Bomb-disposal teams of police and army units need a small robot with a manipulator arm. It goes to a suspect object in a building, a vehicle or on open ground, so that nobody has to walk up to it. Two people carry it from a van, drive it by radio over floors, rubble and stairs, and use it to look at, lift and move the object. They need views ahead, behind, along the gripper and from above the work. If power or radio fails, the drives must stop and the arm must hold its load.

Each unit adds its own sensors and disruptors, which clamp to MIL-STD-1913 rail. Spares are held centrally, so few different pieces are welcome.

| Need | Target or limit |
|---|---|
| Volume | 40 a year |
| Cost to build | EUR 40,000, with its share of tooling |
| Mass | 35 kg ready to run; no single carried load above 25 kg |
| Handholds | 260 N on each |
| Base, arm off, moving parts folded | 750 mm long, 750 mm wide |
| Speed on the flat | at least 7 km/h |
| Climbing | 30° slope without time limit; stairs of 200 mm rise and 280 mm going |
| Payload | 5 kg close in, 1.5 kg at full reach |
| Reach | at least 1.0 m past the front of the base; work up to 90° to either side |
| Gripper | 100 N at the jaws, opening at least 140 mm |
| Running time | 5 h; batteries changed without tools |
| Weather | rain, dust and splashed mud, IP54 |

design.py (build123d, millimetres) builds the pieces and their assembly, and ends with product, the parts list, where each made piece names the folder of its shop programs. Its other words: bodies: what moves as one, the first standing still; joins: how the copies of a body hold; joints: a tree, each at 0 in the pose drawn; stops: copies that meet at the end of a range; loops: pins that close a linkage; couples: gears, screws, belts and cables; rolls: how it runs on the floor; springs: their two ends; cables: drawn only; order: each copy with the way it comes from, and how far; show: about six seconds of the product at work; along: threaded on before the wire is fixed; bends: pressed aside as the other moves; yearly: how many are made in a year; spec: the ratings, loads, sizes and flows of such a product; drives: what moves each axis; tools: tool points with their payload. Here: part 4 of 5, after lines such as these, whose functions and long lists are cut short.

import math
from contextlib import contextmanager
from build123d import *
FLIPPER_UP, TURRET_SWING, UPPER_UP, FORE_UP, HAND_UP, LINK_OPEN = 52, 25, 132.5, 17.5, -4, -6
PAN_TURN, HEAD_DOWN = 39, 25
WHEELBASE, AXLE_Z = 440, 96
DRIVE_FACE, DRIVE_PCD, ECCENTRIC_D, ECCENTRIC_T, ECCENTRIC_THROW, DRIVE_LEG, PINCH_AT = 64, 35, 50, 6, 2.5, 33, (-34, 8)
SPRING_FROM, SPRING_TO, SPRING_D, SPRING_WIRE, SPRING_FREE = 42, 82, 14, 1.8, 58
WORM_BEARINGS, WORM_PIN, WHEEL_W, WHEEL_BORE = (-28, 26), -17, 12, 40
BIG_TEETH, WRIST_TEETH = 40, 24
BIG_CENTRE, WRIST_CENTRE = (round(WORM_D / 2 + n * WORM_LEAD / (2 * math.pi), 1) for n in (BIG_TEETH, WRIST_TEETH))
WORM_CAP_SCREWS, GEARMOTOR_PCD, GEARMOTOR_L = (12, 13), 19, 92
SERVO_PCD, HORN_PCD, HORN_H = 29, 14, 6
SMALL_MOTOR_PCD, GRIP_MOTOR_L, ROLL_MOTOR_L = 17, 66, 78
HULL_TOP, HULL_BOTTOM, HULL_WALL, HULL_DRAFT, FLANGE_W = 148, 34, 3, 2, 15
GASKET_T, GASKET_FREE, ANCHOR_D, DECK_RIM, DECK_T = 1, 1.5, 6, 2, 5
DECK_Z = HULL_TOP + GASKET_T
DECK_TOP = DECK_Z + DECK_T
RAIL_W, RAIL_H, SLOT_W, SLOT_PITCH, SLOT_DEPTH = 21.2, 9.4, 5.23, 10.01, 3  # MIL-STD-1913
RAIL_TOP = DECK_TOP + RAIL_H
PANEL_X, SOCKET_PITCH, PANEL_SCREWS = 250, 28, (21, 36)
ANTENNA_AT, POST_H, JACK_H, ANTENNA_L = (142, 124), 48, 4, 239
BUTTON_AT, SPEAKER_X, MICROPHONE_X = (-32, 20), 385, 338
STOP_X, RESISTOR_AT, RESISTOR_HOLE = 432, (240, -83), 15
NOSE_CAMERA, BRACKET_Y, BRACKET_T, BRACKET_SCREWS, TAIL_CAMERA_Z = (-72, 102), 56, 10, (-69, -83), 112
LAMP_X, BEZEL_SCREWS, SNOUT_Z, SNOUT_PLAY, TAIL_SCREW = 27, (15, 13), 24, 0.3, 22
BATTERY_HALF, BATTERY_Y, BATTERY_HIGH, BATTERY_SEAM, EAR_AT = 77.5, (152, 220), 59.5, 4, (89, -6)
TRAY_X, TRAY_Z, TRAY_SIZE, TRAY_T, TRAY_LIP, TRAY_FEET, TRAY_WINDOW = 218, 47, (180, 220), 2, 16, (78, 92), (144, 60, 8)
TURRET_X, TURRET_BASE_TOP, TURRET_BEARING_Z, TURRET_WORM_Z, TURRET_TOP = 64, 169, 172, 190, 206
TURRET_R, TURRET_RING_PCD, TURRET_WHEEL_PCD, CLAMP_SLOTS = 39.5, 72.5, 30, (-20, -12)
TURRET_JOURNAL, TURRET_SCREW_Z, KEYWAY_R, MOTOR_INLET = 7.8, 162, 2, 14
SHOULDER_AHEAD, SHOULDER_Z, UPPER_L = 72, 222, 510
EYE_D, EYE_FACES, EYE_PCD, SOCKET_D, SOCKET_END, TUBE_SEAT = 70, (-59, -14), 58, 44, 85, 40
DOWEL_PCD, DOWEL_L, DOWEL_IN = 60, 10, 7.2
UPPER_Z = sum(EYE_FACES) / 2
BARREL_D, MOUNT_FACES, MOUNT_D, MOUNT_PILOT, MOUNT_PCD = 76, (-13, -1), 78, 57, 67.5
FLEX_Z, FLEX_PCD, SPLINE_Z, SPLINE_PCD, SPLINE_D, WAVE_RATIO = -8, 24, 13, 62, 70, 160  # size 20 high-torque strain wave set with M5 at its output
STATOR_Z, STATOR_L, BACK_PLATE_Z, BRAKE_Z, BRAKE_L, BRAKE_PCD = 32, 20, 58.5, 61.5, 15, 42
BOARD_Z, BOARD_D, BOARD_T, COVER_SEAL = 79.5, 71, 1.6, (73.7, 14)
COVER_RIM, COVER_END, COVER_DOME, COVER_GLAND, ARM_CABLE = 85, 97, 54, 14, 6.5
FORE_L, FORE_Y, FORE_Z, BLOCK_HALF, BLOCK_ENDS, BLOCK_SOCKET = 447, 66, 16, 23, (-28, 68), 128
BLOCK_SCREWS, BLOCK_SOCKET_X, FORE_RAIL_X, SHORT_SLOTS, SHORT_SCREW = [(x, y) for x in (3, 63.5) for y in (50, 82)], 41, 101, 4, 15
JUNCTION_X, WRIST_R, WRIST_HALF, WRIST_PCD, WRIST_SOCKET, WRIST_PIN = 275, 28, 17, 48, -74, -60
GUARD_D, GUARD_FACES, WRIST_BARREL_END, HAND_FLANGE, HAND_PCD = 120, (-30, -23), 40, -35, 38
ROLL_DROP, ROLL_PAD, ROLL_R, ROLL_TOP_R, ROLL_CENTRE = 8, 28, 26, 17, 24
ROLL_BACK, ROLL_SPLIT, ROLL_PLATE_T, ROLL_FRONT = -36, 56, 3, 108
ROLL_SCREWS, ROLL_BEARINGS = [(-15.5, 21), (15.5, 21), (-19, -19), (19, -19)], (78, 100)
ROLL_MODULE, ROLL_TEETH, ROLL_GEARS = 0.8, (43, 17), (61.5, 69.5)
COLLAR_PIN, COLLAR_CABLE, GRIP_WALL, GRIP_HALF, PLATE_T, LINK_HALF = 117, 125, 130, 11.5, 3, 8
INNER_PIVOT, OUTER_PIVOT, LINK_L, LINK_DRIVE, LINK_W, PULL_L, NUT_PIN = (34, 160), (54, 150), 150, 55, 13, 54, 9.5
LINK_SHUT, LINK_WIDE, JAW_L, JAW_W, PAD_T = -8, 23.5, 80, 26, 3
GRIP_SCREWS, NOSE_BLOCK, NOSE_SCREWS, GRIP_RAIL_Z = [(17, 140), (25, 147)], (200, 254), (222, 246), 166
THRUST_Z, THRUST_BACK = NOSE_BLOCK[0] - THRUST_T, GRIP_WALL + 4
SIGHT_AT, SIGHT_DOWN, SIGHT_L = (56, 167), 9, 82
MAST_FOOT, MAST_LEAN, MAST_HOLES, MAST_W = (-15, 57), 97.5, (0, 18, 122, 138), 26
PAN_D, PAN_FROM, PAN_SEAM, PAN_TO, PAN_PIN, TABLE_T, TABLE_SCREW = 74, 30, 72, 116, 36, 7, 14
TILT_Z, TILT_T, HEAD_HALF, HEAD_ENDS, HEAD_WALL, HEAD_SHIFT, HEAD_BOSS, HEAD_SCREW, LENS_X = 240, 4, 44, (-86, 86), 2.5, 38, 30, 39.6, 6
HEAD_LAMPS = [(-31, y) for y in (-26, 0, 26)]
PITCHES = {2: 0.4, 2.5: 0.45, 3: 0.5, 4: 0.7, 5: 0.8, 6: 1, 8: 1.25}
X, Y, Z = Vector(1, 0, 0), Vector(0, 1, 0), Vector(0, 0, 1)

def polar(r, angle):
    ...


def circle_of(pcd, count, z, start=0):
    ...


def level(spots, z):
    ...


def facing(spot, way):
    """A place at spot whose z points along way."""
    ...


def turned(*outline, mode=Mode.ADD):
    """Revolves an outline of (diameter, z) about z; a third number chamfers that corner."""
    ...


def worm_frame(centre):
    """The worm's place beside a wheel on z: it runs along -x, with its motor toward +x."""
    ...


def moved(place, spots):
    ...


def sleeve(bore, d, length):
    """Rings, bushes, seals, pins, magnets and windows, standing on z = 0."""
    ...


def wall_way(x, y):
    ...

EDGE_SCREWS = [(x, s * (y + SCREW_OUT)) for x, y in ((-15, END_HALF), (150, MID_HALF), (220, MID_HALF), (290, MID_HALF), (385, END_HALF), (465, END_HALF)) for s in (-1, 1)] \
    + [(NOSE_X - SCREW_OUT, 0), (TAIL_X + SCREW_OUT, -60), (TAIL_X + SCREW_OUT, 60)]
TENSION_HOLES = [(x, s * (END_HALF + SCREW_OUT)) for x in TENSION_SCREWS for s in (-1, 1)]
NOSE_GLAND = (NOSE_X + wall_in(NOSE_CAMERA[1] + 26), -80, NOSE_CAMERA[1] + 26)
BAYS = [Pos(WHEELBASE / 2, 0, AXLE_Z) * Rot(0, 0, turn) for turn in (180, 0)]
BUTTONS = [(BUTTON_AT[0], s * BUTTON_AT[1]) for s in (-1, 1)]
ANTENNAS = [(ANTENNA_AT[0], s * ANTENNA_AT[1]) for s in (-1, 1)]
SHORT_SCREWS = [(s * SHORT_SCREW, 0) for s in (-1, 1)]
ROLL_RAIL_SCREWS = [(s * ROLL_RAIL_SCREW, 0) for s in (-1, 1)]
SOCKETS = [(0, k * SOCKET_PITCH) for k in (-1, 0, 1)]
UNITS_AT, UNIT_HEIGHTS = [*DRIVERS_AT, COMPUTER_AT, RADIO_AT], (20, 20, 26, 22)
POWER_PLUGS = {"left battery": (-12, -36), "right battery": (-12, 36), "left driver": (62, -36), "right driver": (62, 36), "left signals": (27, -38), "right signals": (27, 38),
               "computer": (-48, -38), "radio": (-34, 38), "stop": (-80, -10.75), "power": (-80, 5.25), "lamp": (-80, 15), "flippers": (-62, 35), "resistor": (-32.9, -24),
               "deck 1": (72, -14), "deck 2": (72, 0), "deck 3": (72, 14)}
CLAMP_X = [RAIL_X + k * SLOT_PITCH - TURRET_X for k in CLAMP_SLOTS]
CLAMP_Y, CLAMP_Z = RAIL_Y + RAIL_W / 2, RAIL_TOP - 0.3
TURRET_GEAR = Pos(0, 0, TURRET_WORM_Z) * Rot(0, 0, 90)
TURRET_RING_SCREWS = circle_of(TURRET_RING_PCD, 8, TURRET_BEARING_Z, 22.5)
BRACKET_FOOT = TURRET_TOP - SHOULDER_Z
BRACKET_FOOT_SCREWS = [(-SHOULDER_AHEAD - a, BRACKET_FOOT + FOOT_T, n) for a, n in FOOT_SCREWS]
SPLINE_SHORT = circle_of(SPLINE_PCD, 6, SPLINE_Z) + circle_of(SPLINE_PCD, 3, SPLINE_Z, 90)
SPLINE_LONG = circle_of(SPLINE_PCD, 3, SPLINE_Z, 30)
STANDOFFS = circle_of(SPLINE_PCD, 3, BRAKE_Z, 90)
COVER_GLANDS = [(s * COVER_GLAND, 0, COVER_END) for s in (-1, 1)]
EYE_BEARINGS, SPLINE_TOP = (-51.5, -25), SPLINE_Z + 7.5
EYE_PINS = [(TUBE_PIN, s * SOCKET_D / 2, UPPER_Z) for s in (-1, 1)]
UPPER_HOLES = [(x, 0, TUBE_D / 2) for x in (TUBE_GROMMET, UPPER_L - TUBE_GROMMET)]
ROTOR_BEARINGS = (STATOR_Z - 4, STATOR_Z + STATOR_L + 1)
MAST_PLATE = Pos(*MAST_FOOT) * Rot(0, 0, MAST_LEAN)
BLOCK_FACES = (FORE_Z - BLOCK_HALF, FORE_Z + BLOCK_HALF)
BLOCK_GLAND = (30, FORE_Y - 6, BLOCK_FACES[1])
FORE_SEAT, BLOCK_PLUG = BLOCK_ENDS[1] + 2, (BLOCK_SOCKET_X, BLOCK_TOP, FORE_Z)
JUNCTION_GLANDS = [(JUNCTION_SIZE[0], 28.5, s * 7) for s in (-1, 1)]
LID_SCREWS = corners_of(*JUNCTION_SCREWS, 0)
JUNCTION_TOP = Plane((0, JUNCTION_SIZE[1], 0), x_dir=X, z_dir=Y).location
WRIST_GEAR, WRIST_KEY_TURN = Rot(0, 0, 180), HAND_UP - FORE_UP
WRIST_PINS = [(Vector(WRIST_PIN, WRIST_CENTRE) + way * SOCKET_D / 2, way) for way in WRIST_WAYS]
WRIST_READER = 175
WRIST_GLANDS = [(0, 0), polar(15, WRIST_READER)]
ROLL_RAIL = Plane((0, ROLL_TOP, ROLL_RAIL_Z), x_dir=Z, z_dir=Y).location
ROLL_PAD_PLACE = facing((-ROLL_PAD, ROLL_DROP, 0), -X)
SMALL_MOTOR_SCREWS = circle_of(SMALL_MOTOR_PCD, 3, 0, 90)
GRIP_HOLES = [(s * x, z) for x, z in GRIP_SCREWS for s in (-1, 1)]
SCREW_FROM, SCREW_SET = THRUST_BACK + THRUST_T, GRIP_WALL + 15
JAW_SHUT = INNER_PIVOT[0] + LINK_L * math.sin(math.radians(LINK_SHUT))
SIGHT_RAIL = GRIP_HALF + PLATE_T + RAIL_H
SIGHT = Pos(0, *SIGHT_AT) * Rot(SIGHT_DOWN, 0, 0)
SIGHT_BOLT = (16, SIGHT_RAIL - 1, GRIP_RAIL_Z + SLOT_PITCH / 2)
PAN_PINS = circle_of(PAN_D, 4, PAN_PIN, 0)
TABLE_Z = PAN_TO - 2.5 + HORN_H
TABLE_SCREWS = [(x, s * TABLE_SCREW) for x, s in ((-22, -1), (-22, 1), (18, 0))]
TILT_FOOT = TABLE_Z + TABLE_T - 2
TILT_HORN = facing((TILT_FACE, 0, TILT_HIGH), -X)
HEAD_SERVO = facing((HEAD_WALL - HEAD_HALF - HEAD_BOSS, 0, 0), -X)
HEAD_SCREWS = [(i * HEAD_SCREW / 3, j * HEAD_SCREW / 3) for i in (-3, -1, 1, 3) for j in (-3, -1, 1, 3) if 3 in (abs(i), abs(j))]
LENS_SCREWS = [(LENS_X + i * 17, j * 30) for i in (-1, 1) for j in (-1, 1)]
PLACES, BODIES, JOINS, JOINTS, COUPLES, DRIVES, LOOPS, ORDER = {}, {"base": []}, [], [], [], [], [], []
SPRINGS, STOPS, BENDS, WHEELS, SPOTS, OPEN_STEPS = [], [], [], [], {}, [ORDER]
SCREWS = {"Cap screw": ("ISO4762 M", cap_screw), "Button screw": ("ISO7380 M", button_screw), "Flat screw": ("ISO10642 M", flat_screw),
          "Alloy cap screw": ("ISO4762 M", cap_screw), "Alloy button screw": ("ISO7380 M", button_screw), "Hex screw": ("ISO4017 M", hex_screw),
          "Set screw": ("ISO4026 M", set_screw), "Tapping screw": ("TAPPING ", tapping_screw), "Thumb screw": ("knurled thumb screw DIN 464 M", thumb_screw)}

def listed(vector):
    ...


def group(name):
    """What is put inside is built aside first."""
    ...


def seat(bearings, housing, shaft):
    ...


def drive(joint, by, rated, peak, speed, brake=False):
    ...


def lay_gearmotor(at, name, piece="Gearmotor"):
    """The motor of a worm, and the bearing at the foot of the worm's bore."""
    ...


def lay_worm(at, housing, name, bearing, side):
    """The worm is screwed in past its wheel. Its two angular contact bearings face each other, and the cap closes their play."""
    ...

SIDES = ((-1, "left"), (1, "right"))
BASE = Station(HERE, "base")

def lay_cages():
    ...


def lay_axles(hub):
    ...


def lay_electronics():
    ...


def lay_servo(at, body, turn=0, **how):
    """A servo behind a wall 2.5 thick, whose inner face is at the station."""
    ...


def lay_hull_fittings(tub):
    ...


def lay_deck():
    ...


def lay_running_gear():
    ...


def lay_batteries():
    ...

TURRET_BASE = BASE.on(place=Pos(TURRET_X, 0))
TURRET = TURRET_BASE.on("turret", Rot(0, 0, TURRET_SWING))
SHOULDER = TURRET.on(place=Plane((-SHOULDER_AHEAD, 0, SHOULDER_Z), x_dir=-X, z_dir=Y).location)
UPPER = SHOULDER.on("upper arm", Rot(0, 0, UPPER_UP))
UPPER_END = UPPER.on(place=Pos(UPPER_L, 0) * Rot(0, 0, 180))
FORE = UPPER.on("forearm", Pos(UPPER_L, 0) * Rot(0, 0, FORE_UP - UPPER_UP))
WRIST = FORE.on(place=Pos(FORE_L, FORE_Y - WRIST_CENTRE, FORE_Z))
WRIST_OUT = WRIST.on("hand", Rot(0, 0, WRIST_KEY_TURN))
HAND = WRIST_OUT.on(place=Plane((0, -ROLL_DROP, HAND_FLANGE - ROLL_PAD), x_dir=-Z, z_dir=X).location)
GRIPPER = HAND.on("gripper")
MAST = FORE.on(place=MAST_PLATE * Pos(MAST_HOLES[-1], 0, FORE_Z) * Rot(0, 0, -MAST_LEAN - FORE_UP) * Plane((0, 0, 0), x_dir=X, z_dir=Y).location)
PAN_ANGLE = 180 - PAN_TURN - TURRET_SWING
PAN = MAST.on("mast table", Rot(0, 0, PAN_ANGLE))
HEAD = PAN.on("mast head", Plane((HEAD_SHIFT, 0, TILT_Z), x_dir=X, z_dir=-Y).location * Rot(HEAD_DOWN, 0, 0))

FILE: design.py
def lay_turret():
    across, level_of_worm = TURRET.on(place=TURRET_GEAR * worm_frame(BIG_CENTRE)), TURRET_BASE.on(place=Pos(0, 0, TURRET_WORM_Z))
    housing = TURRET.put("Turret housing")
    motor, foot = lay_gearmotor(across, "turret")
    with group("turret wheel") as built:
        hub = level_of_worm.put("Turret hub")
        level_of_worm.put("Key 12x16", Pos(WHEEL_BORE / 2 - 5, 0), X, 15)
        wheel = level_of_worm.put("Turret wheel", travel=15, join=(hub, "press"))
        bearing = TURRET.bearing("RA5008", TURRET_BEARING_Z, "base", -Z)
    TURRET.fit([built], -Z, 30)
    worm = lay_worm(across, housing, "turret", foot, TURRET_WORM_Z - TURRET_BEARING_Z)
    TURRET.put("Turret ring", Pos(0, 0, TURRET_BEARING_Z - 2.5), -Z, 10)
    TURRET.screws("Flat", 3, 8, level(TURRET_RING_SCREWS, TURRET_BEARING_Z - 2.5), -Z)
    base = TURRET_BASE.put("Turret base", way=-Z)
    TURRET_BASE.screws("Cap", 5, 20, circle_of(TURRET_WHEEL_PCD, 4, TURRET_SCREW_Z, 45), -Z)
    seat([bearing], housing, hub)
    TURRET_BASE.put("Encoder magnet", Pos(0, 0, TURRET_WORM_Z + 2), Z, 20, (base, "glue"))
    TURRET.put("Turret encoder", Pos(0, 0, TURRET_TOP - 8), Z, 15, (housing, "glue"))
    bracket = SHOULDER.put("Shoulder bracket", way=Y)
    SHOULDER.each("Cable bush 5.5x8", [(-SHOULDER_AHEAD, BRACKET_FOOT, 5)], Y, 10, (bracket, "glue"))
    SHOULDER.screws("Cap", 5, 16, BRACKET_FOOT_SCREWS, Y)
    TURRET_BASE.joint("turret", "turret", [-120 - TURRET_SWING, 120 - TURRET_SWING])
    COUPLES.append({"follows": "turret worm", "drive": "turret", "ratio": -BIG_TEETH, "between": [worm, wheel]})
    drive("turret", motor, 45, 70, 30, True)


def lay_barrel(at):
    """A joint's gear housing in its mount, with the seal and the first bearing on its nose."""
    housing = at.put("Gear housing", travel=65)
    at.screws("Alloy cap", 4, 16, circle_of(MOUNT_PCD, 6, MOUNT_FACES[0] + 4.2, 15), -Z)
    seal = at.on("upper arm").put("Joint seal", Pos(0, 0, EYE_BEARINGS[1] + 7), -Z, 45)
    return housing, seal, at.on("upper arm").bearing("6808", EYE_BEARINGS[1], at.body, -Z, 45)


def lay_joint(at, out, name, eye, housing, seal, bearing):
    """The rest of a shoulder or elbow: at holds the housing, out the eye."""
    rotor = at.on(name + " rotor")
    JOINS.append([seal, eye, "press"])
    seat([bearing, out.bearing("6808", EYE_BEARINGS[0], at.body, -Z)], eye, housing)
    at.put("Circlip 40", Pos(0, 0, EYE_BEARINGS[0] - 1.75), -Z, 12)
    output = out.put("Output shaft", way=-Z, travel=60)
    out.screws("Flat", 3, 10, circle_of(EYE_PCD, 8, EYE_FACES[0] - 3, 22.5), -Z)
    out.each("Eye dowel", circle_of(DOWEL_PCD, 4, EYE_FACES[0] + DOWEL_IN, 45), -Z, 12, (eye, "press"))
    out.put("Eye cap", Pos(0, 0, EYE_FACES[0] - 3), -Z, 12, (output, "snap"))
    flexspline = out.put("Flexspline")
    out.screws("Alloy cap", 5, 12, circle_of(FLEX_PCD, 8, FLEX_Z + 5), Z)
    at.put("Circular spline", travel=20)
    with group(name + " motor") as built:
        case = at.put("Motor housing")
        front = at.bearing("6800", ROTOR_BEARINGS[0], rotor.body, Z)
        stator = at.put("Stator", Pos(0, 0, STATOR_Z), Z, 30, (case, "glue"))
        with group(rotor.body) as spindle:
            shaft = rotor.put("Rotor shaft")
            back = at.bearing("6800", ROTOR_BEARINGS[1], rotor.body, Z)
            magnets = rotor.put("Rotor", Pos(0, 0, STATOR_Z), Z, 40, (shaft, "glue"))
        at.fit([spindle], Z, 50)
        generator = rotor.put("Wave generator", way=-Z, travel=20)
        rotor.put("Circlip 9", Pos(0, 0, SPLINE_Z - 1), -Z, 8)
    at.fit([built], Z, 20)
    at.screws("Alloy cap", 3, 20, level(SPLINE_SHORT, SPLINE_TOP + 4), Z)
    plate = at.put("Back plate", travel=20)
    at.screws("Alloy cap", 3, 55, level(SPLINE_LONG, BRAKE_Z), Z)
    seat([front], case, shaft)
    seat([back], plate, shaft)
    at.unit(["Brake body", "Brake disc"], rotor.body, Pos(0, 0, BRAKE_Z), travel=15)
    at.screws("Cap", 2.5, 12, circle_of(BRAKE_PCD, 3, BRAKE_Z + 8.5, 60), Z)
    rod = out.put("Encoder rod", travel=105, join=(output, "glue"))
    out.put("Encoder magnet", Pos(0, 0, BOARD_Z - 5), Z, 10, (rod, "glue"))
    at.each("Standoff M3x18", STANDOFFS, Z)
    at.put("Joint board", Pos(0, 0, BOARD_Z + BOARD_T) * Rot(0, 180, 0), travel=15)
    at.put("Cover O ring", Pos(0, 0, COVER_SEAL[1]), in_place="opened")
    at.put("Joint cover", travel=80)
    at.sealed_screws("Button", 3, 12, level(STANDOFFS, COVER_RIM), Z)
    at.each("Large gland", COVER_GLANDS, Z)
    rotor.on(at.body).joint(rotor.body, rotor.body)
    COUPLES.append({"follows": rotor.body, "drive": name, "ratio": -WAVE_RATIO if at.body == "turret" else WAVE_RATIO, "between": [generator, flexspline], "unit": True})
    drive(name, [stator, magnets], 64, 120, 30, True)  # both are the reducer's limits; through 160 to 1 at 70 per cent the motor gives 67, and 125 at 8 A


def lay_arm():
    parts = lay_barrel(SHOULDER)
    with group("upper arm") as built:
        tube, eyes = UPPER.put("Upper tube", Pos(0, 0, UPPER_Z)), []
        for end in (UPPER, UPPER_END):
            end.put("Tube sleeve", facing((SOCKET_END, 0, UPPER_Z), X), -X, 120, (tube, "press"))  # shrunk on
            eyes.append(end.put("Arm eye", way=-X, travel=50, join=(tube, "glue")))
            for pin in EYE_PINS:
                end.screws("Button", 3, 4, [pin], Vector(0, pin[1]).normalized())
        UPPER.each("Grommet", moved(Pos(0, 0, UPPER_Z), UPPER_HOLES), Z, 8, (tube, "snap"))
    UPPER.fit([built], -Z, 50)
    lay_joint(SHOULDER, UPPER, "shoulder", eyes[0], *parts)
    with group("elbow") as built:
        part = FORE.put("Elbow block")
        parts = lay_barrel(FORE)
        FORE.each("Socket", [BLOCK_PLUG], Y)
        FORE.each("Panel nut", [Vector(BLOCK_PLUG) - Y * 4], -Y, 14, then=-Z * 50)
        FORE.put("Block cover", Pos(0, 0, BLOCK_FACES[0] - 2), -Z, 10)
        FORE.screws("Button", 3, 6, level(BLOCK_SCREWS, BLOCK_FACES[0] - 2), -Z)
        FORE.each("Gland", [BLOCK_GLAND], Z)
        FORE.each("Hole plug", [(BLOCK_ENDS[0], FORE_Y - 1, FORE_Z)], -X, 10, (part, "press"))
    FORE.fit([built], Z, 50)
    lay_joint(FORE, UPPER_END, "elbow", eyes[1], *parts)
    SHOULDER.joint("shoulder", "upper arm", [-42 - UPPER_UP, 168 - UPPER_UP])
    FORE.on("upper arm").joint("elbow", "forearm", [-60, 174])  # from the guard ring at the shoulder to the mast at the upper arm
    along = FORE.on(place=Pos(0, FORE_Y, FORE_Z))
    tube = along.put("Forearm tube", way=X, travel=65, join=(part, "glue"))
    along.put("Short rail", facing((FORE_RAIL_X, BLOCK_HALF, 0), Y), Y, 15)
    along.screws("Cap", 2.5, 8, [(FORE_RAIL_X + x, BLOCK_HALF + RAIL_H - 6, 0) for x, _ in SHORT_SCREWS], Y)
    along.put("Short tube sleeve", facing((BLOCK_SOCKET + 2, 0, 0), X), X, 290, (tube, "press"))
    box = along.on(place=Pos(JUNCTION_X, 0))
    with group("junction box") as built:
        box.put("Junction box", join=(tube, "glue"))
        box.each("Gland", JUNCTION_GLANDS, X, 12)
        box.each("Gland nut", [Vector(p) - X * 3 for p in JUNCTION_GLANDS], -X, 4, then=Y * 20)
    box.fit([built], X, 240)
    lid = box.on(place=JUNCTION_TOP)
    lid.put("Junction lid", travel=10)
    lid.screws("Tapping", 2.9, 9.5, level(LID_SCREWS, 2), Z)
    with group("wrist") as built:
        housing = WRIST.put("Wrist housing")
        across = WRIST.on(place=WRIST_GEAR * worm_frame(WRIST_CENTRE))
        motor, foot = lay_gearmotor(across, "wrist")
        near = WRIST.bearing("6805", -15, "hand", Z, 40)
        wheel = WRIST_OUT.put("Wrist wheel", travel=30)
        worm = lay_worm(across, housing, "wrist", foot, WRIST_HALF)
        WRIST.put("Guard ring", way=-Z, travel=15)
        WRIST.screws("Cap", 3, 12, circle_of(WRIST_PCD, 4, GUARD_FACES[0] + 5, 40), -Z)
    WRIST.fit([built], X, GEARMOTOR_L + 10)
    for pin, way in WRIST_PINS:
        WRIST.screws("Button", 3, 4, [pin], way)
    with group("hand") as built:
        lay_hand()
        shaft = WRIST_OUT.put("Wrist shaft", travel=10)
        WRIST_OUT.screws("Flat", 4, 10, circle_of(HAND_PCD, 4, HAND_FLANGE + 4, 45), Z)
        WRIST_OUT.put("Key 4x14", Plane((7.6, 0, 0), x_dir=Z, z_dir=X).location, X, 8)
    WRIST.fit([built], -Z, 65)
    WRIST_OUT.put("Spacer ring", Pos(0, 0, 8), travel=25)
    far = WRIST.bearing("6804", 11.5, "hand", Z)
    barrel = WRIST.put("Wrist barrel", travel=25)
    seat([near], housing, shaft)
    seat([far], barrel, shaft)
    WRIST_OUT.put("Circlip 20", Pos(0, 0, 18.5), travel=25)
    WRIST_OUT.put("Wrist encoder ring", Pos(0, 0, 21), Z, 25, (shaft, "glue"))
    WRIST.put("Wrist encoder reader", Pos(0, 0, 20.5) * Rot(0, 0, WRIST_READER), Z, 25, (barrel, "glue"))
    WRIST.put("Wrist cap", Pos(0, 0, WRIST_BARREL_END), travel=10)
    WRIST.screws("Button", 3, 30, circle_of(WRIST_PCD, 4, WRIST_BARREL_END + 3, 40), Z)
    WRIST.each("Gland", level(WRIST_GLANDS, WRIST_BARREL_END + 3), Z)
    WRIST.joint("wrist", "hand", [-90 - WRIST_KEY_TURN, 90 - WRIST_KEY_TURN])
    COUPLES.append({"follows": "wrist worm", "drive": "wrist", "ratio": WRIST_TEETH, "between": [worm, wheel]})
    drive("wrist", motor, 24, 38, 55, True)


def pull_pin(angle):
    return Vector(INNER_PIVOT[::-1]) + Vector(polar(LINK_DRIVE, angle))


def nut_at(angle):
    pin = pull_pin(angle)
    return pin.X - math.sqrt(PULL_L**2 - (pin.Y - NUT_PIN) ** 2)


GRIP_TRAVEL = [round(nut_at(angle) - nut_at(LINK_OPEN), 2) for angle in (LINK_SHUT, LINK_WIDE)]

def lay_hand():
    housing = HAND.put("Roll housing")
    HAND.each("Cable bush 16x5", [ROLL_PAD_PLACE.position + X * 7.5], -X, 10, (housing, "glue"))
    crest = HAND.on(place=ROLL_RAIL)
    crest.put("Roll rail", travel=15)
    crest.screws("Cap", 2.5, 8, level(ROLL_RAIL_SCREWS, RAIL_H - 6), Z)
    ahead = 360 / ROLL_TEETH[0] * round(ROLL_TEETH[0] / 4) - 90
    turn, above = 270 + (180 - ahead * ROLL_TEETH[0]) / ROLL_TEETH[1], HAND.on(place=Pos(0, ROLL_CENTRE))
    with group("roll motor") as built:
        HAND.put("Roll plate", Pos(0, 0, ROLL_SPLIT))
        motor = above.unit(["Roll motor", "Roll motor shaft"], "roll pinion", Pos(0, 0, ROLL_SPLIT), turn, -Z, 25)
        above.screws("Cap", 2, 6, level(SMALL_MOTOR_SCREWS, ROLL_SPLIT + ROLL_PLATE_T), Z)
        turning = above.on("roll pinion", Rot(0, 0, turn))
        pinion = turning.put("Roll pinion", travel=20)
        turning.screws("Set", 3, 4, [(5.5, 0, ROLL_GEARS[1] + 3.3)], X)
    HAND.fit([built], Z, ROLL_MOTOR_L + 5)
    with group("roll nose") as built:
        nose = HAND.put("Roll nose")
        rear = HAND.bearing("6806", ROLL_BEARINGS[0], "gripper", -Z)
        tube = GRIPPER.put("Roll tube", way=-Z, travel=75)
        seat([rear, HAND.bearing("6806", ROLL_BEARINGS[1], "gripper", Z, 35)], nose, tube)
        with group("grip motor") as inner:
            collar = GRIPPER.put("Grip body")
            grip_motor = GRIPPER.unit(["Grip motor", "Grip motor shaft"], "grip screw", Pos(0, 0, GRIP_WALL), 90, -Z, 50)
            GRIPPER.screws("Cap", 2, 8, level(SMALL_MOTOR_SCREWS, GRIP_WALL + 4), Z)
        HAND.fit([inner], Z, 70)
        GRIPPER.each("Cable bush 5.5x8", [(0, 12.5, COLLAR_CABLE)], Y, 10, (collar, "glue"))
        for way in (X, -X):
            GRIPPER.screws("Button", 3, 8, [way * 20 + Z * COLLAR_PIN], way)
    HAND.fit([built], Z, 25)
    HAND.screws("Cap", 3, 30, level(ROLL_SCREWS, ROLL_SPLIT + ROLL_PLATE_T + 19), Z)
    HAND.put("Roll cap", Pos(0, 0, ROLL_BACK - 5), -Z, 10)
    HAND.screws("Button", 3, 10, level(ROLL_SCREWS, ROLL_BACK - 5), -Z)
    HAND.joint("wrist roll", "gripper", [-180, 180])
    above.joint("roll pinion", "roll pinion")
    COUPLES.append({"follows": "roll pinion", "drive": "wrist roll", "ratio": -ROLL_TEETH[0] / ROLL_TEETH[1], "between": [pinion, tube]})
    drive("wrist roll", motor, 3, 5, 60, True)
    turning = GRIPPER.on("grip screw", Rot(0, 0, 90))
    thrust = ["Thrust bearing seat", "Thrust bearing race"]
    with group("lead screw") as built:
        screw = turning.put("Lead screw")
        races = [GRIPPER.unit(thrust, "grip screw", Pos(0, 0, SCREW_FROM) * Rot(180, 0, 0), way=-Z, travel=10)[1]]
    GRIPPER.fit([built], Z, 20)
    turning.screws("Set", 3, 4, [(5.5, 0, SCREW_SET)], X)
    nut_z = nut_at(LINK_OPEN)
    nut = GRIPPER.on("grip nut").put("Grip nut", Pos(0, 0, nut_z), travel=55)
    races.append(GRIPPER.unit(thrust, "grip screw", Pos(0, 0, THRUST_Z), travel=15)[1])
    JOINS.extend([race, screw, "press"] for race in races)
    GRIPPER.put("Thrust block", travel=15)
    flat = GRIPPER.on(place=Plane((0, 0, 0), x_dir=Z, z_dir=Y).location)

    def side_plate(way, z):
        flat.put("Grip plate", Pos(0, 0, z), way, 10)
        for length, holes in ((8, GRIP_HOLES), (10, [(0, a) for a in NOSE_SCREWS])):
            flat.screws("Button", 3, length, [(a, x, way.Z * (GRIP_HALF + PLATE_T)) for x, a in holes], way)

    side_plate(-Z, -GRIP_HALF - PLATE_T)
    for s, hand in ((1, "left"), (-1, "right")):
        side, up = flat.on(place=Rot(0 if s > 0 else 180, 0, 0)), Z * s
        layer = lambda z: Pos(0, 0, s * (z + PLATE_T / 2) - PLATE_T / 2)
        links = {kind: side.on(f"{hand} {kind} link", Pos(*pivot[::-1]) * Rot(0, 0, LINK_OPEN)) for kind, pivot in (("inner", INNER_PIVOT), ("outer", OUTER_PIVOT))}
        pin, spacers = pull_pin(LINK_OPEN), {}
        pull = side.on(f"{hand} pull link", Pos(nut_z, NUT_PIN) * Rot(0, 0, math.degrees(math.atan2(pin.Y - NUT_PIN, pin.X - nut_z))))
        jaw = links["inner"].on(hand + " jaw", Pos(LINK_L, 0) * Rot(0, 0, -LINK_OPEN))
        for kind, at in links.items():
            with group(at.body) as built:
                spacers[kind] = at.put("Pivot spacer")
                at.put(kind.capitalize() + " link", layer(-LINK_HALF - PLATE_T), -up, 10, (spacers[kind], "press"))
            at.fit([built], up, 35)
            at.on("gripper").joint(at.body, at.body, [LINK_SHUT - LINK_OPEN, LINK_WIDE - LINK_OPEN])
        pulls = [pull.put("Pull link", layer(0.2 - LINK_HALF), X, 20), pull.put("Pull link", layer(LINK_HALF - 0.2 - PLATE_T), up, 15)]
        dowel = pull.put("Pull pin", Pos(0, 0, -11), up, 25)
        JOINS.extend([dowel, plate, "press"] for plate in pulls)
        finger = jaw.put("Jaw", way=up, travel=25)
        jaw.put("Jaw pad", facing((JAW_L / 2 + 5, PAD_T - JAW_SHUT, 0), -Y), up, 30, (finger, "glue"))
        for kind, at in links.items():
            at.put(kind.capitalize() + " link", layer(LINK_HALF), up, 10, (spacers[kind], "press"))
            holes = [(x, 0) for x in (LINK_L, LINK_DRIVE)[:1 + (kind == "inner")]]
            at.each("Link pin", level(holes, s * (LINK_HALF + PLATE_T)), up, 25)
            at.screws("Button", 3, 6, level(holes, -s * (LINK_HALF + PLATE_T)), -up)
        jaw.on(links["inner"].body).joint(jaw.body, jaw.body, [LINK_OPEN - LINK_WIDE, LINK_OPEN - LINK_SHUT])
        pull.on("grip nut").joint(pull.body, pull.body, [-5, 45])
        LOOPS.append({"between": [links["outer"].body, jaw.body], "at": links["outer"].spot(LINK_L, 0, 0), "axis": side.way(Z)})
        LOOPS.append({"between": [pull.body, links["inner"].body], "at": pull.spot(PULL_L, 0, 0), "axis": side.way(Z)})
    side_plate(Z, GRIP_HALF)
    GRIPPER.on(place=Pos(0, 0, nut_z)).joint("grip", "grip nut", GRIP_TRAVEL, "slide")
    GRIPPER.on(place=Pos(0, 0, GRIP_WALL)).joint("grip screw", "grip screw")
    COUPLES.append({"follows": "grip screw", "drive": "grip", "ratio": -360, "between": [screw, nut]})
    drive("grip", grip_motor, 1320, 1900, 4, True)
    flat.put("Short rail", Pos(GRIP_RAIL_Z, 0, GRIP_HALF + PLATE_T), travel=15)
    flat.screws("Cap", 2.5, 6, [(GRIP_RAIL_Z + x, 0, SIGHT_RAIL - 6) for x, _ in SHORT_SCREWS], Z)
    sight, half = GRIPPER.on(place=SIGHT), SIGHT_L / 2
    with group("gripper camera") as built:
        barrel = sight.put("Sight barrel")
        sight.put("Camera window", Pos(0, 0, half - 10), -Z, 80, (barrel, "glue"))
        sight.put("Gripper camera", Pos(0, 0, half - 40), -Z, 80, (barrel, "glue"))
        sight.put("Sight cap", Pos(0, 0, -half), -Z, 10)
        sight.screws("Button", 3, 6, circle_of(44, 3, -half - 3, 90), -Z)
        sight.each("Gland", [(0, 0, -half - 3)], -Z)
        GRIPPER.put("Sight mount", way=-Y, travel=30, join=(barrel, "glue"))
    GRIPPER.fit([built], Z, 60)
    GRIPPER.screws("Tapping", 2.9, 32, [SIGHT_BOLT], X)
    SPOTS["sight"] = sight


def lay_mast():
    with group("mast") as built:
        MAST.put("Pan housing")
        pan = lay_servo(MAST.on(place=Pos(0, 0, PAN_TO - 2.5)), PAN.body, PAN_ANGLE, way=-Z, travel=100)
        MAST.put("Mast base", way=-Z, travel=20)
        for pin in PAN_PINS:
            MAST.screws("Tapping", 2.9, 9.5, [pin], Vector(pin[:2]).normalized())
        PAN.put("Pan table", Pos(0, 0, TABLE_Z), travel=15)
        PAN.screws("Cap", 2.5, 6, circle_of(HORN_PCD, 3, TILT_FOOT - 2.8), Z)
        arm = PAN.on(place=Pos(0, 0, TILT_FOOT))
        bent = arm.put("Tilt arm", travel=15)
        arm.put("Cable bush 7x9", Pos(0, 0, TABLE_Z - TILT_FOOT), travel=12, join=(bent, "glue"))
        arm.on(place=TILT_HORN).put("Cable bush 7x4", travel=6, join=(bent, "glue"))
        arm.screws("Button", 4, 8, level(TABLE_SCREWS, TILT_T), Z)
        with group("mast head") as head:
            HEAD.put("Head box")
            servo_at = HEAD.on(place=HEAD_SERVO)
            tilt = [servo_at.copy("Servo case"), arm.copy("Servo output", TILT_HORN * Pos(0, 0, -HORN_H))]
            HEAD.fit(tilt, path=[X * (HEAD_BOSS + 20), Z * 120])
            servo_at.screws("Cap", 2.5, 6, circle_of(SERVO_PCD, 3, HEAD_WALL), Z)
            face = HEAD.on(place=Pos(0, 0, HEAD_ENDS[1]))
            with group("mast lens") as lens:
                bezel = face.put("Head bezel")
                face.put("Head window", Pos(LENS_X, 0, 0.4), -Z, 10, (bezel, "glue"))
                for spot in HEAD_LAMPS:
                    face.put("Lamp", Pos(*spot), -Z, 10, (bezel, "glue"))
                face.put("Zoom camera", Pos(LENS_X, 0), -Z, 10)
                face.screws("Button", 3, 10, level(LENS_SCREWS, 5), Z)
            face.fit([lens], Z, 70)
            face.screws("Tapping", 2.9, 13, level(HEAD_SCREWS, 5), Z)
        HEAD.fit([head], X, 20)
        arm.on(place=TILT_HORN).screws("Cap", 2.5, 8, circle_of(HORN_PCD, 3, TILT_T), Z)
        plates = FORE.on(place=MAST_PLATE)
        for z, way in ((BLOCK_FACES[0] - PLATE_T, -Z), (BLOCK_FACES[1], Z)):
            plates.put("Mast plate", Pos(0, 0, z), way, 10)
            plates.screws("Tapping", 4.2, 13, [(x, 0, FORE_Z + way.Z * (BLOCK_HALF + PLATE_T)) for x in MAST_HOLES[2:]], way)
    plates.fit([built], X, 60)
    for way in (Z, -Z):
        plates.screws("Button", 4, 8, [(x, 0, FORE_Z + way.Z * (BLOCK_HALF + PLATE_T)) for x in MAST_HOLES[:2]], way)
    FORE.each("Plug", [BLOCK_PLUG], Y)
    MAST.on(place=Pos(0, 0, PAN_TO)).joint("mast pan", PAN.body, [-180, 180])
    HEAD.on(PAN.body).joint("mast tilt", HEAD.body, [HEAD_DOWN - 45, HEAD_DOWN + 90], axis=-X)
    drive("mast pan", pan, 1.5, 3, 90)
    drive("mast tilt", tilt, 1.5, 3, 90)


def lay_out():
    tub = BASE.put("Hull tub")
    BASE.each("Anchor nut", level(EDGE_SCREWS, HULL_TOP - HULL_WALL), -Z, 120, (tub, "glue"))
    BASE.each("Flange spacer", level(TENSION_HOLES, HULL_TOP - HULL_WALL), Z, 10, (tub, "glue"))
    lay_hull_fittings(tub)
    lay_electronics()
    lay_axles(lay_cages())
    lay_deck()
    lay_running_gear()
    with group("arm") as built:
        lay_turret()
        lay_arm()
        lay_mast()
    BASE.fit([built], Z, 15)
    for side, _ in SIDES:
        for x in CLAMP_X:
            TURRET_BASE.put("Rail clamp", Plane((x, side * CLAMP_Y, RAIL_TOP), x_dir=Y * side, z_dir=X * side).location, Y * side, 10)
        TURRET_BASE.screws("Cap", 5, 40, [(x, side * (CLAMP_Y + 7), CLAMP_Z) for x in CLAMP_X], Y * side)
    BASE.each("Plug", [(PANEL_X, SOCKET_PITCH, DECK_TOP + 2)], Z)
    lay_batteries()


lay_out()


# The pieces

ALUMINIUM, STRONG, SHEET, STAINLESS, NYLON, ACETAL, BRONZE = "aluminium 6061-T6", "aluminium 7075-T6", "aluminium 5052-H32", "stainless steel 303", "PA12", "acetal (POM)", "phosphor bronze"
BLACK, BLACK_PLASTIC, BRIGHT = "black anodised", "black plastic", "stainless steel"


def thread(male, d, pitch, start, end):
    return {"male": male, "d": d, "pitch": pitch, "from": list(start), "to": list(end)}


def tapped(m, spots, depth):
    return [thread(False, m, PITCHES[m], p, (p[0], p[1], p[2] - depth)) for p in spots]


def axial(male, d, pitch, z0, z1):
    return thread(male, d, pitch, (0, 0, z0), (0, 0, z1))


def made(name, material, finish=BLACK, **more):
    return {name: {"folder": name.lower().replace(" ", "_"), "material": material, "finish": finish, **more}}


def bought(names, what, material, finish, grams, threads=None, **more):
    """One bought part, or the parts of one unit with their grams."""
    names, grams = (names, grams) if isinstance(names, list) else ([names], [grams])
    threads = threads if isinstance(threads, tuple) else (threads,) + (None,) * len(names)
    return {name: {"bought": what, "material": material, "finish": finish, "grams": g, **({"threads": t} if t else {}), **more} for name, g, t in zip(names, grams, threads)}


PIECES = {}
for entry in (
    made("Hull tub", "PC", "#1c1d1a plastic"), made("Deck gasket", "foam", "black rubber"), made("Deck cover", STRONG, "#22231e paint"), made("Deck rail", "aluminium 6063-T6"), made("Short rail", "aluminium 6063-T6"), made("Roll rail", "aluminium 6063-T6"),
    made("Connector panel", ALUMINIUM), made("Antenna post", ALUMINIUM, threads=[axial(True, 8, 1.25, -1.6, -DECK_T - 4), axial(False, 10, 1, POST_H, POST_H - 10)]),
    made("Front cheek", ALUMINIUM, "aluminium"), made("Rear cheek", ALUMINIUM, "aluminium"), made("Tie rod", STRONG, "aluminium"), made("Motor bracket", ALUMINIUM, "aluminium"), made("Motor eccentric", ALUMINIUM, "aluminium"), made("Wall wedge", NYLON, BLACK_PLASTIC),
    made("Bearing carrier", ALUMINIUM), made("Front axle", STRONG), made("Rear axle", STRONG), made("Track pulley", ACETAL, BLACK_PLASTIC), made("Rim", "PA6-GF30", BLACK_PLASTIC), made("Wheel cap", ALUMINIUM), made("Track skid", ACETAL, BLACK_PLASTIC),
    *(made(f"{hand} tension {part}", NYLON, BLACK_PLASTIC) for hand in ("Left", "Right") for part in ("bracket", "lever")), made("Spring adjuster", STAINLESS, BRIGHT, threads=[axial(True, 6, 1, -5, -18)]),
    made("Tension spring", "stainless steel 304", BRIGHT),
    made("Flipper shaft", STRONG, "aluminium"), made("Worm", "alloy steel 42CrMo4", "bright steel"), made("Worm cap", ALUMINIUM), made("Flipper gearbox", ALUMINIUM), made("Gearbox cover", ALUMINIUM),
    made("Clutch hub", STRONG, "aluminium"), made("Clutch plate", "spring steel", "blackened steel"), made("Flipper hub", STRONG), made("End plate", ALUMINIUM),
    made("Flipper plate", ALUMINIUM, "#24221f paint"), made("Flipper guide", ACETAL, BLACK_PLASTIC), made("Flipper drum", NYLON, BLACK_PLASTIC), made("Flipper pulley", ACETAL, BLACK_PLASTIC),
    made("Outer tip pulley", ACETAL, BLACK_PLASTIC), made("Inner tip pulley", ACETAL, BLACK_PLASTIC), made("Bearing retainer", ALUMINIUM),
    made("Battery bay", NYLON, BLACK_PLASTIC), made("Battery case", NYLON, "#26241f plastic"), made("Battery lid", NYLON, "#26241f plastic"), made("Handle", ALUMINIUM),
    made("Tray", SHEET, "aluminium"), made("Power board", "FR4", "green plastic"), made("Joint board", "FR4", "green plastic"),
    made("Nose camera housing", NYLON, BLACK_PLASTIC), made("Tail camera housing", NYLON, BLACK_PLASTIC), made("Camera bezel", ALUMINIUM), made("Trunnion", NYLON, BLACK_PLASTIC), made("Left nose bracket", ALUMINIUM), made("Right nose bracket", ALUMINIUM),
    made("Turret base", ALUMINIUM), made("Rail clamp", STRONG), made("Turret hub", STRONG, "aluminium"), made("Turret housing", ALUMINIUM), made("Turret ring", STRONG), made("Shoulder bracket", STRONG),
    made("Gear housing", STRONG), made("Output shaft", STRONG, "aluminium"), made("Eye cap", ACETAL, BLACK_PLASTIC), made("Arm eye", ALUMINIUM), made("Upper tube", ALUMINIUM), made("Motor housing", ALUMINIUM, "aluminium"),
    made("Rotor shaft", STAINLESS, BRIGHT), made("Back plate", ALUMINIUM, "aluminium"), made("Encoder rod", STAINLESS, BRIGHT), made("Joint cover", ALUMINIUM, threads=[thread(False, 12, 1.5, p, (p[0], p[1], p[2] - 4)) for p in COVER_GLANDS]),
    made("Elbow block", ALUMINIUM), made("Block cover", ALUMINIUM), made("Forearm tube", ALUMINIUM), made("Junction box", NYLON, BLACK_PLASTIC), made("Junction lid", ALUMINIUM), made("Wrist housing", ALUMINIUM),
    made("Wrist shaft", STRONG), made("Wrist barrel", ALUMINIUM), made("Wrist cap", ALUMINIUM), made("Guard ring", ACETAL, BLACK_PLASTIC),
    made("Roll housing", ALUMINIUM), made("Roll cap", ALUMINIUM), made("Roll plate", ALUMINIUM), made("Roll nose", ALUMINIUM), made("Roll tube", STRONG), made("Roll pinion", "case-hardening steel 16MnCr5", "blackened steel"),
    made("Grip body", ALUMINIUM), made("Grip plate", ALUMINIUM), made("Thrust block", ACETAL, BLACK_PLASTIC), made("Lead screw", STAINLESS, BRIGHT, threads=[axial(True, 8, 1, THRUST_Z, 154)]),
    made("Grip nut", BRONZE, "bronze", threads=[axial(False, 8, 1, 6, -6)]), made("Inner link", ALUMINIUM), made("Outer link", ALUMINIUM), made("Pull link", ALUMINIUM), made("Pivot spacer", STAINLESS, BRIGHT), made("Link pin", STAINLESS, BRIGHT),
    made("Jaw", ALUMINIUM), made("Jaw pad", "rubber NBR", "black rubber"), made("Sight barrel", ALUMINIUM), made("Sight cap", ALUMINIUM), made("Sight mount", NYLON, BLACK_PLASTIC),
    made("Mast plate", ALUMINIUM), made("Mast base", NYLON, BLACK_PLASTIC), made("Pan housing", ALUMINIUM), made("Pan table", ALUMINIUM), made("Tilt arm", SHEET), made("Head box", NYLON, "#26241f plastic"), made("Head bezel", ALUMINIUM),

    bought("Tyre", "off-road tyre 192 x 80 with chevron lugs and foam insert, bead 138", "rubber", "#22211f rubber", 340),
    bought("Track", "timing belt T10, polyurethane, 36 wide, endless, 1340 long, with guide rib and welded cleats", "TPU", "#cdbf9f plastic", 300, flexible=True),
    bought("Flipper belt", "timing belt T10, polyurethane, 25 wide, endless, 1310 long, with guide rib and welded cleats", "TPU", "#cdbf9f plastic", 215, flexible=True),
    bought("Drive belt", "timing belt GT3 5MGT, 5 mm pitch, 15 wide, endless, 410 long, 82 teeth", "rubber", "black rubber", 25, flexible=True),
    bought("Axle pulley", "timing pulley 5MGT, 56 teeth, 15 mm belt, webbed, short hub, bore 25, keyway", "aluminium", "aluminium", 96),
    bought("Motor pulley", "hubless timing pulley 5MGT, 28 teeth, 15 mm belt, two flanges, bore 10, keyway, set screw between the teeth", "aluminium", "aluminium", 62, [thread(False, 4, 0.7, (0, 19.5, 0), (0, 5, 0))]),
    bought(["Drive motor", "Drive motor shaft"], "brushless motor 42 mm, 24 V 200 W, with gearhead 12 to 1, 440 rpm, 4.3 N m, encoder, holding brake", "steel", "grey steel", [700, 17], tapped(4, circle_of(DRIVE_PCD, 4, 0, 45), 8)),
    bought(["Gearmotor", "Gearmotor shaft"], "brushless motor 32 mm, 24 V 60 W, with gearhead 33 to 1, 220 rpm, 2.6 N m, holding brake, built-in CAN driver", "steel", "blackened steel", [325, 8], tapped(3, circle_of(GEARMOTOR_PCD, 4, 0, 45), 6)),
    bought(["Flipper motor", "Flipper motor shaft"], "brushless motor 36 mm, 24 V 120 W, with gearhead 33 to 1, 220 rpm, 4.5 N m, holding brake, built-in CAN driver", "steel", "blackened steel", [420, 8], tapped(3, circle_of(GEARMOTOR_PCD, 4, 0, 45), 6)),
    *(bought(name, f"throated worm wheel, centrifugally cast CuSn12Ni, module 1.5, {teeth} teeth, for a right-handed worm 18, {bore}", BRONZE, "bronze", grams) for name, teeth, bore, grams in (
        ("Flipper wheel", BIG_TEETH, "bore 40", 168), ("Turret wheel", BIG_TEETH, "bore 40, keyway", 164), ("Wrist wheel", WRIST_TEETH, "bore 20, keyway", 82))),
    bought(["Roller hub", "Roller tyre"], "guide roller 26 x 11, bore 6, polyurethane tyre on a sealed ball bearing", "TPU", BLACK_PLASTIC, [4, 7]),
    bought(["Roll motor", "Roll motor shaft"], "brushless motor 22 mm, 24 V 12 W, with gearhead 243 to 1, 26 rpm, 1.4 N m, holding brake, built-in CAN driver and batteryless multi-turn absolute encoder", "steel", "grey steel", [145, 2], tapped(2, SMALL_MOTOR_SCREWS, 5)),
    bought(["Grip motor", "Grip motor shaft"], "brushless motor 22 mm, 24 V 30 W, with gearhead 53 to 1, 250 rpm, 1 N m, built-in CAN driver and encoder", "steel", "grey steel", [120, 2], tapped(2, SMALL_MOTOR_SCREWS, 5)),
    bought(["Servo case", "Servo output"], "servo actuator 35 mm, 24 V 8 W, hollow shaft, 1.5 N m, absolute encoder, CAN", "aluminium", BLACK, [85, 10], (tapped(2.5, circle_of(SERVO_PCD, 3, 0), 6), tapped(2.5, circle_of(HORN_PCD, 3, HORN_H), 6))),
    bought(["Circular spline", "Flexspline", "Wave generator"], "strain wave reducer, high-torque cup component set 20, 160 to 1, average 64 N m, peak 120 N m", "alloy steel", "bright steel", [110, 50, 95]),
    bought(["Stator", "Rotor"], "frameless torque motor 50 x 20, bore 26, 24 V 100 W, 0.14 N m/A, 0.6 N m at 4.3 A, peak 1.6 N m, Hall sensors", "steel", "copper", [125, 43]),
    bought(["Brake body", "Brake disc"], "spring-applied brake 48 mm, 24 V 6 W, 0.9 N m", "steel", "grey steel", [100, 10]),
    bought(["Flipper encoder ring", "Flipper encoder reader"], "magnetic encoder ring and reader 30, bore 25, absolute, 5 V", "steel", BLACK_PLASTIC, [7, 3]),
    bought(["Wrist encoder ring", "Wrist encoder reader"], "magnetic encoder ring and reader 30, bore 20, absolute, 5 V", "steel", BLACK_PLASTIC, [12, 3]),
    bought("Turret encoder", "on-axis magnetic encoder module 20 mm, absolute, 5 V", "ABS", BLACK_PLASTIC, 4), {"Encoder magnet": {"bought": "MAGNET 6x3"}},
    bought("Cell block", "lithium-ion battery block 7S2P of 21700 cells, 25.2 V 10 Ah, with protection board, ideal-diode output, fuse and thermistor", "PVC", "blue plastic", 1030),
    bought("Battery plug", "blind-mate battery plug, 4 pins, 30 A", "PBT-GF30", BLACK_PLASTIC, 8), bought("Battery socket", "blind-mate battery socket, 4 pins, 30 A", "PBT-GF30", BLACK_PLASTIC, 10),
    bought("Traction driver", "brushless servo driver module 24 V 20 A, CAN, with brake output and enable input", "aluminium", "grey steel", 75), bought("Computer", "embedded computer module 12 V 8 W with CAN, stop input and encoder for 8 HD video pairs", "aluminium", "aluminium", 95),
    bought("Radio", "digital two-antenna radio module 12 V 6 W, 50 ohm, with link output that pulses at each message received", "aluminium", "aluminium", 90),
    bought("Antenna", "whip antenna 235 long on a flexible base, 50 ohm, TNC plug", "TPU", "black rubber", 30, [axial(False, 11.1, 0.907, 3, 10)]),
    bought("Antenna jack", "sealed TNC bulkhead jack, 50 ohm, stud M10 x 1, for coaxial cable 2.8", "brass", "nickel", 11, [axial(True, 10, 1, 0, -8), axial(True, 11.1, 0.907, JACK_H, JACK_H + 10)]),
    bought("Brake resistor", "thick-film power resistor 2.2 ohm 100 W, flange mounting", "aluminium", BLACK_PLASTIC, 24),
    bought("Pilot lamp", "red LED pilot lamp 16 mm, 24 V 0.3 W", "aluminium", "#c0281e plastic", 10, [axial(True, 16, 1, 0, -10)]),
    bought("Tube sleeve", "heat-shrink sleeve on tube 40, 70 long", "LDPE", BLACK_PLASTIC, 8), bought("Short tube sleeve", "heat-shrink sleeve on tube 40, 40 long", "LDPE", BLACK_PLASTIC, 5),
    bought("Hull camera", "wide-angle HD camera module 20 mm, 12 V 1 W", "ABS", BLACK_PLASTIC, 12), bought("Gripper camera", "HD camera module 24 mm, 12 V 1 W", "ABS", BLACK_PLASTIC, 20),
    bought("Zoom camera", "zoom camera block 10x, 12 V 3 W", "aluminium", BLACK_PLASTIC, 170, tapped(3, [(x - LENS_X, y, 0) for x, y in LENS_SCREWS], 5)),
    bought("Camera window", "glass window 24 x 2", "glass", "clear", 2), bought("Head window", "glass window 50 x 2", "glass", "clear", 10), bought("Lamp", "white and infrared LED lamp module 18 mm, 12 V 1 W", "PC", "white plastic", 3),
    bought("Loudspeaker", "waterproof loudspeaker 36 mm, 8 ohm 2 W", "ABS", BLACK_PLASTIC, 18), bought("Microphone", "waterproof electret microphone 10 mm", "aluminium", "aluminium", 1),
    bought(["Stop switch", "Stop button"], "latching emergency stop button 16 mm, mushroom head 30, two break contacts, 24 V 3 A", "aluminium", "#c0281e plastic", [14, 6], [axial(True, 16, 1, 0, -10)]),
    bought(["Power switch", "Power button"], "latching push switch 16 mm, 24 V 3 A", "aluminium", BLACK, [14, 3], [axial(True, 16, 1, 0, -10)]),
    bought("Socket", "sealed circular panel socket M16, keyed, 2 power pins 20 A and 8 signal pins", "aluminium", BLACK, 16, [axial(True, 16, 1, 0, -14), axial(True, 20, 1, 3.5, 13)]), bought("Panel nut", "panel nut M16 x 1", "brass", "nickel", 3, [axial(False, 16, 1, 0, 3)]),
    bought("Socket cap", "sealing cap for the circular socket", "aluminium", BLACK, 8, [axial(False, 20, 1, 3.5, 13)]), bought("Plug", "sealed circular cable plug, keyed, 2 power pins 20 A and 8 signal pins", "aluminium", "#3a3526 paint", 30, [axial(False, 20, 1, 3.5, 13)]),
    bought("Gland", "cable gland M8 for cable 3.5 to 5", "brass", "nickel", 6, [axial(True, 8, 1.25, 0, -6)]), bought("Gland nut", "gland nut M8", "brass", "nickel", 1.3, [axial(False, 8, 1.25, 0, 3)]), bought("Grommet", "rubber grommet, hole 10, bore 7", "rubber", "black rubber", 1),
    bought("Large gland", "cable gland M12 for cable 3 to 7", "PA6", BLACK_PLASTIC, 3, [axial(True, 12, 1.5, 0, -6)]),
    bought("Hole plug", "rubber sealing plug for hole 28", "rubber EPDM", "black rubber", 2), bought("Axle plug", "blanking plug 17.5", "PA6", BLACK_PLASTIC, 1.5),
    bought("Rubber buffer", "rubber buffer 15 x 10, M4 female both ends", "rubber", "black rubber", 6, tapped(4, [(0, 0, 4.5), (0, 0, 10)], 4.5)),
    bought("Axle seal", "shaft seal 28 x 37 x 4 NBR", "rubber NBR", "black rubber", 4), bought("Joint seal", "shaft seal 42 x 52 x 4 NBR", "rubber NBR", "black rubber", 6),
    {"Cover O ring": {"bought": "ORING 73.5x1.5"}, "Shaft O ring": {"bought": "ORING 17x1.5"}}, *(bought(f"Bonded seal M{m}", f"bonded seal M{m}, steel ring with NBR lip", "stainless steel", BRIGHT, 0.2) for m in (3, 4, 5)),
    *(bought(f"Cable bush {d}x{length}", f"cable bush for hole {d}, {length} long", "PA6", BLACK_PLASTIC, g) for d, length, g in ((5.5, 8, 0.08), (7, 4, 0.06), (7, 9, 0.14), (16, 5, 0.7))),
    bought(["Thrust bearing seat", "Thrust bearing race"], "thrust ball bearing 6 x 12 x 4.5", "bearing steel", "bright steel", [1, 1.2]),
    bought("Shaft bush", "polymer plain bush 17 x 19 x 15", "PA6", "#d8d0b0 plastic", 1), bought("Spacer ring", "spacer ring 20 x 23.5 x 3.5", "steel", "bright steel", 3),
    *(bought(f"Circlip {d}", f"external circlip DIN 471 {d}", "spring steel", "blackened steel", g, flexible=True) for d, g in ((9, 0.3), (20, 1.3), (25, 1.8), (40, 5))),
    *(bought(f"Key {w}x{length}", f"parallel key DIN 6885 A {w} x {w} x {length}", "steel C45", "bright steel", g) for w, length, g in ((5, 16, 2.9), (5, 18, 3.3), (4, 14, 1.6))),
    bought("Key 12x16", "parallel key DIN 6885 B 12 x 8 x 16", "steel C45", "bright steel", 12), bought("Worm pin", "slotted spring pin ISO 8752 3 x 14, heavy duty", "spring steel", "blackened steel", 0.5),
    bought("Clutch pin", "slotted spring pin ISO 8752 5 x 24, heavy duty", "spring steel", "blackened steel", 2.3), {"Pull pin": {"bought": "ISO2338 4x22"}}, {"Eye dowel": {"bought": f"ISO2338 4x{DOWEL_L}"}},
    bought("Anchor nut", "bonded anchor nut M4 for laminates, shank 6 x 4", "stainless steel", BRIGHT, 1.3, [axial(False, 4, 0.7, -4, 2.2)]), bought("Flange spacer", "spacer sleeve 4.3 x 6 x 4", "stainless steel", BRIGHT, 0.4),
    {"Clinch nut": {"bought": "CLINCH M3"}, "Nut M4": {"bought": "ISO4032 M4", "finish": BRIGHT}},
    {"Insert M4": {"bought": "INSERT M4x8"}, "Insert M5": {"bought": "INSERT M5x12"}, "Insert M6": {"bought": "INSERT M6x10"}},
    bought("Shoulder screw", "shoulder screw 8 x 50, M5", "stainless steel", BRIGHT, 26, [axial(True, 5, 0.8, 0, -11)]),
    *(bought(f"Standoff M3x{n}", f"hexagon standoff M3 x {n}, male and female", "brass", "nickel", n / 6, [axial(True, 3, 0.5, 0, -5), axial(False, 3, 0.5, n, n - 6)]) for n in (8, 18)),
    *({f"Bearing {size} {ring} ring": {"bought": "BEARING " + size} for ring in ("outer", "inner")} for size in ("6800", "6804", "6805")),
    *(bought([f"Bearing {size} {ring} ring" for ring in ("outer", "inner")], what, "bearing steel", "bright steel", grams) for size, what, grams in (
        ("7001", "angular contact ball bearing 12 x 28 x 8, 40 degrees, sealed, 2.8 kN static", [13, 7]), ("6806", "thin section bearing 30 x 42 x 7, radial, sealed, 2.9 kN", [17, 9]), ("6808", "thin section bearing 40 x 52 x 7, radial, sealed, 3.4 kN", [22, 11]),
        ("6711", "thin section bearing 55 x 68 x 7, sealed", [34, 16]), ("RA5008", "crossed roller bearing 50 x 66 x 8, sealed", [52, 28]))),
):
    PIECES.update(entry)


def screw_sizes(name):
    kind, _, size = name.rpartition(" ")
    return kind, *(float(v) for v in size.lstrip("M").split("x"))


for piece in PLACES:
    if piece.rpartition(" ")[0] in SCREWS:
        family, size, reach = screw_sizes(piece)
        PIECES[piece] = {"bought": f"{SCREWS[family][0]}{size:g}x{reach:g}", "finish": BRIGHT}
        if family.startswith("Alloy"):
            PIECES[piece].update(material="alloy steel", finish="blackened steel")
        if family == "Thumb screw":
            PIECES[piece].update(material="stainless steel", finish="blackened steel", threads=[axial(True, size, PITCHES[size], 0, -reach)])


def make_tension_spring():
    return sleeve(SPRING_D - 2 * SPRING_WIRE, SPRING_D, SPRING_TO - SPRING_FROM)


def thrust_ring(bore, z, thick):
    with BuildPart() as ring:
        turned((bore, z), (12, z), (12, z + thick), (bore, z + thick))
    return ring.part


def make_battery_plug():
    with BuildPart() as plug:
        turned((0, -8), (12, -8, 1), (12, 0), (20, 0), (20, 5), (0, 5))
    return plug.part


def copies(piece, name):
    return [place * piece for place in PLACES[name]]


def screws(name):
    kind, m, length = screw_sizes(name)
    return copies(SCREWS[kind][1](m, length), name)


def cable(d, *points):
    """Points are (station, spot) or (station, spot, way); without a way the cable heads from the point before to the one after."""
    spots = [Vector(at.spot(*spot)) for at, spot, *_ in points]
    heading = lambda k: sum(((b - a).normalized() for a, b in zip(spots[max(k - 1, 0):k + 1], spots[max(k - 1, 0) + 1:k + 2])), Vector()).normalized()
    through = [[at.body, listed(spots[k]), at.way(way[0].normalized()) if way else listed(heading(k))] for k, (at, _, *way) in enumerate(points)]
    return {"d": d, "finish": "black rubber", "through": through}

def hull_cables():
    tray, top, nose, tail = SPOTS["tray"], TRAY_T + 8 + BOARD_T, SPOTS["nose camera"], SPOTS["tail camera"]
    plug = lambda name, way: (tray, (*POWER_PLUGS[name], top + 9), way)
    unit = lambda k, dx, dy, way: (tray, (UNITS_AT[k][0] + dx, UNITS_AT[k][1] + dy, TRAY_T + UNIT_HEIGHTS[k]), way)
    hull = lambda x, y, z, *way: (BASE, (x, y, z), *way)
    for k, (s, hand) in enumerate(SIDES):
        motor = SPOTS[hand + " motor"]
        pack = BASE.on(place=BAYS[k])
        for x in (-3, 3):
            yield cable(3.2, (pack, (x, BATTERY_Y[0] + 4.2, 9), Z), (pack, (2 * x, BATTERY_Y[0] + 4.2, 38), Z), (pack, (4 * x, BATTERY_Y[0] + 13, 48), Y), (pack, (6 * x, BATTERY_Y[0] + 22, 40), -Z))
        for snout in (nose, tail):
            yield cable(1.5, (snout, (s * 10, 0, SNOUT_Z - 3), X * s), (snout, (s * (LAMP_X - 9), 0, SNOUT_Z - 3), X * s))
        yield cable(7, hull(WHEELBASE / 2, s * (BATTERY_Y[0] - 12), AXLE_Z, Y * -s), hull(WHEELBASE / 2 - 6, s * 64, AXLE_Z, Y * -s), plug(hand + " battery", -Z))
        yield cable(5.5, plug(hand + " driver", Z), (tray, (UNITS_AT[k][0] + 12, s * 50, 46), Y * s), unit(k, 0, -s * 4, -Z))
        yield cable(3, plug(hand + " signals", Z), (tray, (POWER_PLUGS[hand + " signals"][0] - 4, s * 48, 40), Y * s), unit(k, -16, -s * 14, -Z))
        yield cable(6, unit(k, 12, s * 10, Z), hull(298, s * 52, 98 + 4 * s, Y * -s), hull(300, s * -52, 98 + 4 * s, Y * -s), (motor, (20, 0, -22)), (motor, (0, 0, 0), Z))
        yield cable(3, plug(("computer", "radio")[k], Z), (tray, (UNITS_AT[2][0], s * 45, 42), Y * s), unit(2 + k, 0, -s * 14, -Z))
        yield cable(2.8, unit(3, -14, s * 10, Z), hull(156, s * 90, 112), hull(*ANTENNAS[k], DECK_Z - 6, Z), hull(*ANTENNAS[k], DECK_TOP + POST_H - 4, Z))
        yield cable(3, plug(("lamp", "power")[k], Z), hull(110, s * 8, 112 + 3 * s, -X), hull(12, s * 9, 114, -X), hull(*BUTTONS[k], DECK_Z + DECK_RIM - 24, Z))
    yield cable(3, plug("stop", Z), hull(160, -30, 118), hull(230, -52, 130), hull(300, -74, 143, X), hull(372, -74, 143, X), hull(400, -40, 116), hull(STOP_X - 6, -10, 108), hull(STOP_X, 0, DECK_TOP - 24, Z))
    yield cable(4, plug("resistor", Z), hull(204, -48, 108), hull(RESISTOR_AT[0] - 6, RESISTOR_AT[1] + 8, 118), hull(*RESISTOR_AT, DECK_Z - 12, Z))
    for k, (_, y) in enumerate(SOCKETS):
        yield cable(5, plug(f"deck {k + 1}", Z), hull(PANEL_X + 3, y, DECK_TOP - 12, Z))
        yield cable(3.5, hull(PANEL_X - 3, y, DECK_TOP - 12, -Z), hull(PANEL_X - 20 - 4 * k, y / 2 - 24, 114), unit(2, 20 - 5 * k, 22, -Z))  # the socket's two video pairs
    yield cable(3.5, unit(2, -14, 20, Z), (tray, (-44, 0, 56), Y), unit(3, 14, -4, -Z))
    flipper, encoder = SPOTS["flipper motor"], SPOTS["flipper encoder"]
    yield cable(4, plug("flippers", Z), hull(140, 42, 100), (flipper, (0, 18, 8), -Y))
    yield cable(2, (encoder, (20.5, 0, 24), X), hull(34, 24, 84), hull(70, 30, 92), hull(98, 46, 90), (flipper, (0, 18, 18), -Y))
    gland, out = Vector(NOSE_GLAND), wall_way(-1, 0)
    yield cable(4, unit(2, -14, -8, Z), hull(90, -80, 112, -X), hull(-15, -80, 117, -X), (BASE, gland - out * 8, out), (BASE, gland + out * 14, out), hull(-88, -88, 116), hull(NOSE_CAMERA[0] - 4, -84, NOSE_CAMERA[1] + 2),
                (nose, (-BRACKET_Y - 8, 0, 0), X), (nose, (-20, 0, 0), X), (nose, (-8, 0, 2), X))
    yield cable(2, (nose, (-8, 0, 0), X), (nose, (BRACKET_Y - HORN_H - 38, 5, 0), X))
    for x, y, start, z in ((SPEAKER_X, 6, -4, DECK_TOP - 9.5), (MICROPHONE_X, 0, 4, DECK_TOP - 6.5)):
        yield cable(2, unit(2, start, 4, Z), hull(215, -68 - start / 2, 128), hull(300, -68 - start / 2, 141, X), hull(366, -68 - start / 2, 141, X), hull(x - 2, y - 26, 130), hull(x, y, z, Z))
    yield cable(4, unit(2, 14, -12, Z), hull(240, -78, 122), hull(300, -78, 140, X), hull(380, -78, 140, X), hull(402, -61, 139), hull(424, -44, 122), hull(455, -6, 112), (tail, (0, 0, -8), Z), (tail, (0, 0, 2), Z))


def joint_cables(at):
    """From the glands to the plugs on the board's back, and from the board to stator, Hall sensors and brake."""
    for (x, y, z), s in zip(COVER_GLANDS, (-1, 1)):
        yield cable(ARM_CABLE, (at, (x, y, z + 15), -Z), (at, (x, y, z - 6), -Z))
        yield cable(2.3, (at, (x - s, y, z - 6), -Z), (at, (s * 8, -8, BOARD_Z + BOARD_T + 4)), (at, (s * 3, -3, BOARD_Z + BOARD_T + 4), Y))
        yield cable(2, (at, (x + 2 * s, y, z - 6), -Z), (at, (s * 15, -10, BOARD_Z + BOARD_T + 8)), (at, (s * 7, -16, BOARD_Z + BOARD_T + 5), -Z))
    yield cable(3, (at, (SPLINE_PCD / 2 - 1, 0, BOARD_Z - 10), -Z), (at, (SPLINE_PCD / 2 - 1, 0, BACK_PLATE_Z + 1), -Z), (at, (23, 0, BACK_PLATE_Z - 4.2), -X))
    yield cable(2, (at, (-15, 26, BOARD_Z - 5), -Z), *((at, (*polar(26, a), BRAKE_Z + 8)) for a in (105, 80, 55, 30)), (at, (SPLINE_PCD / 2 - 1, 4, BACK_PLATE_Z + 1), -Z), (at, (23, 1.8, BACK_PLATE_Z - 2.2), -X))
    yield cable(1.5, (at, (-30, 0, BOARD_Z - 5), -Z), (at, (-24, 0, BRAKE_Z + 4), X))
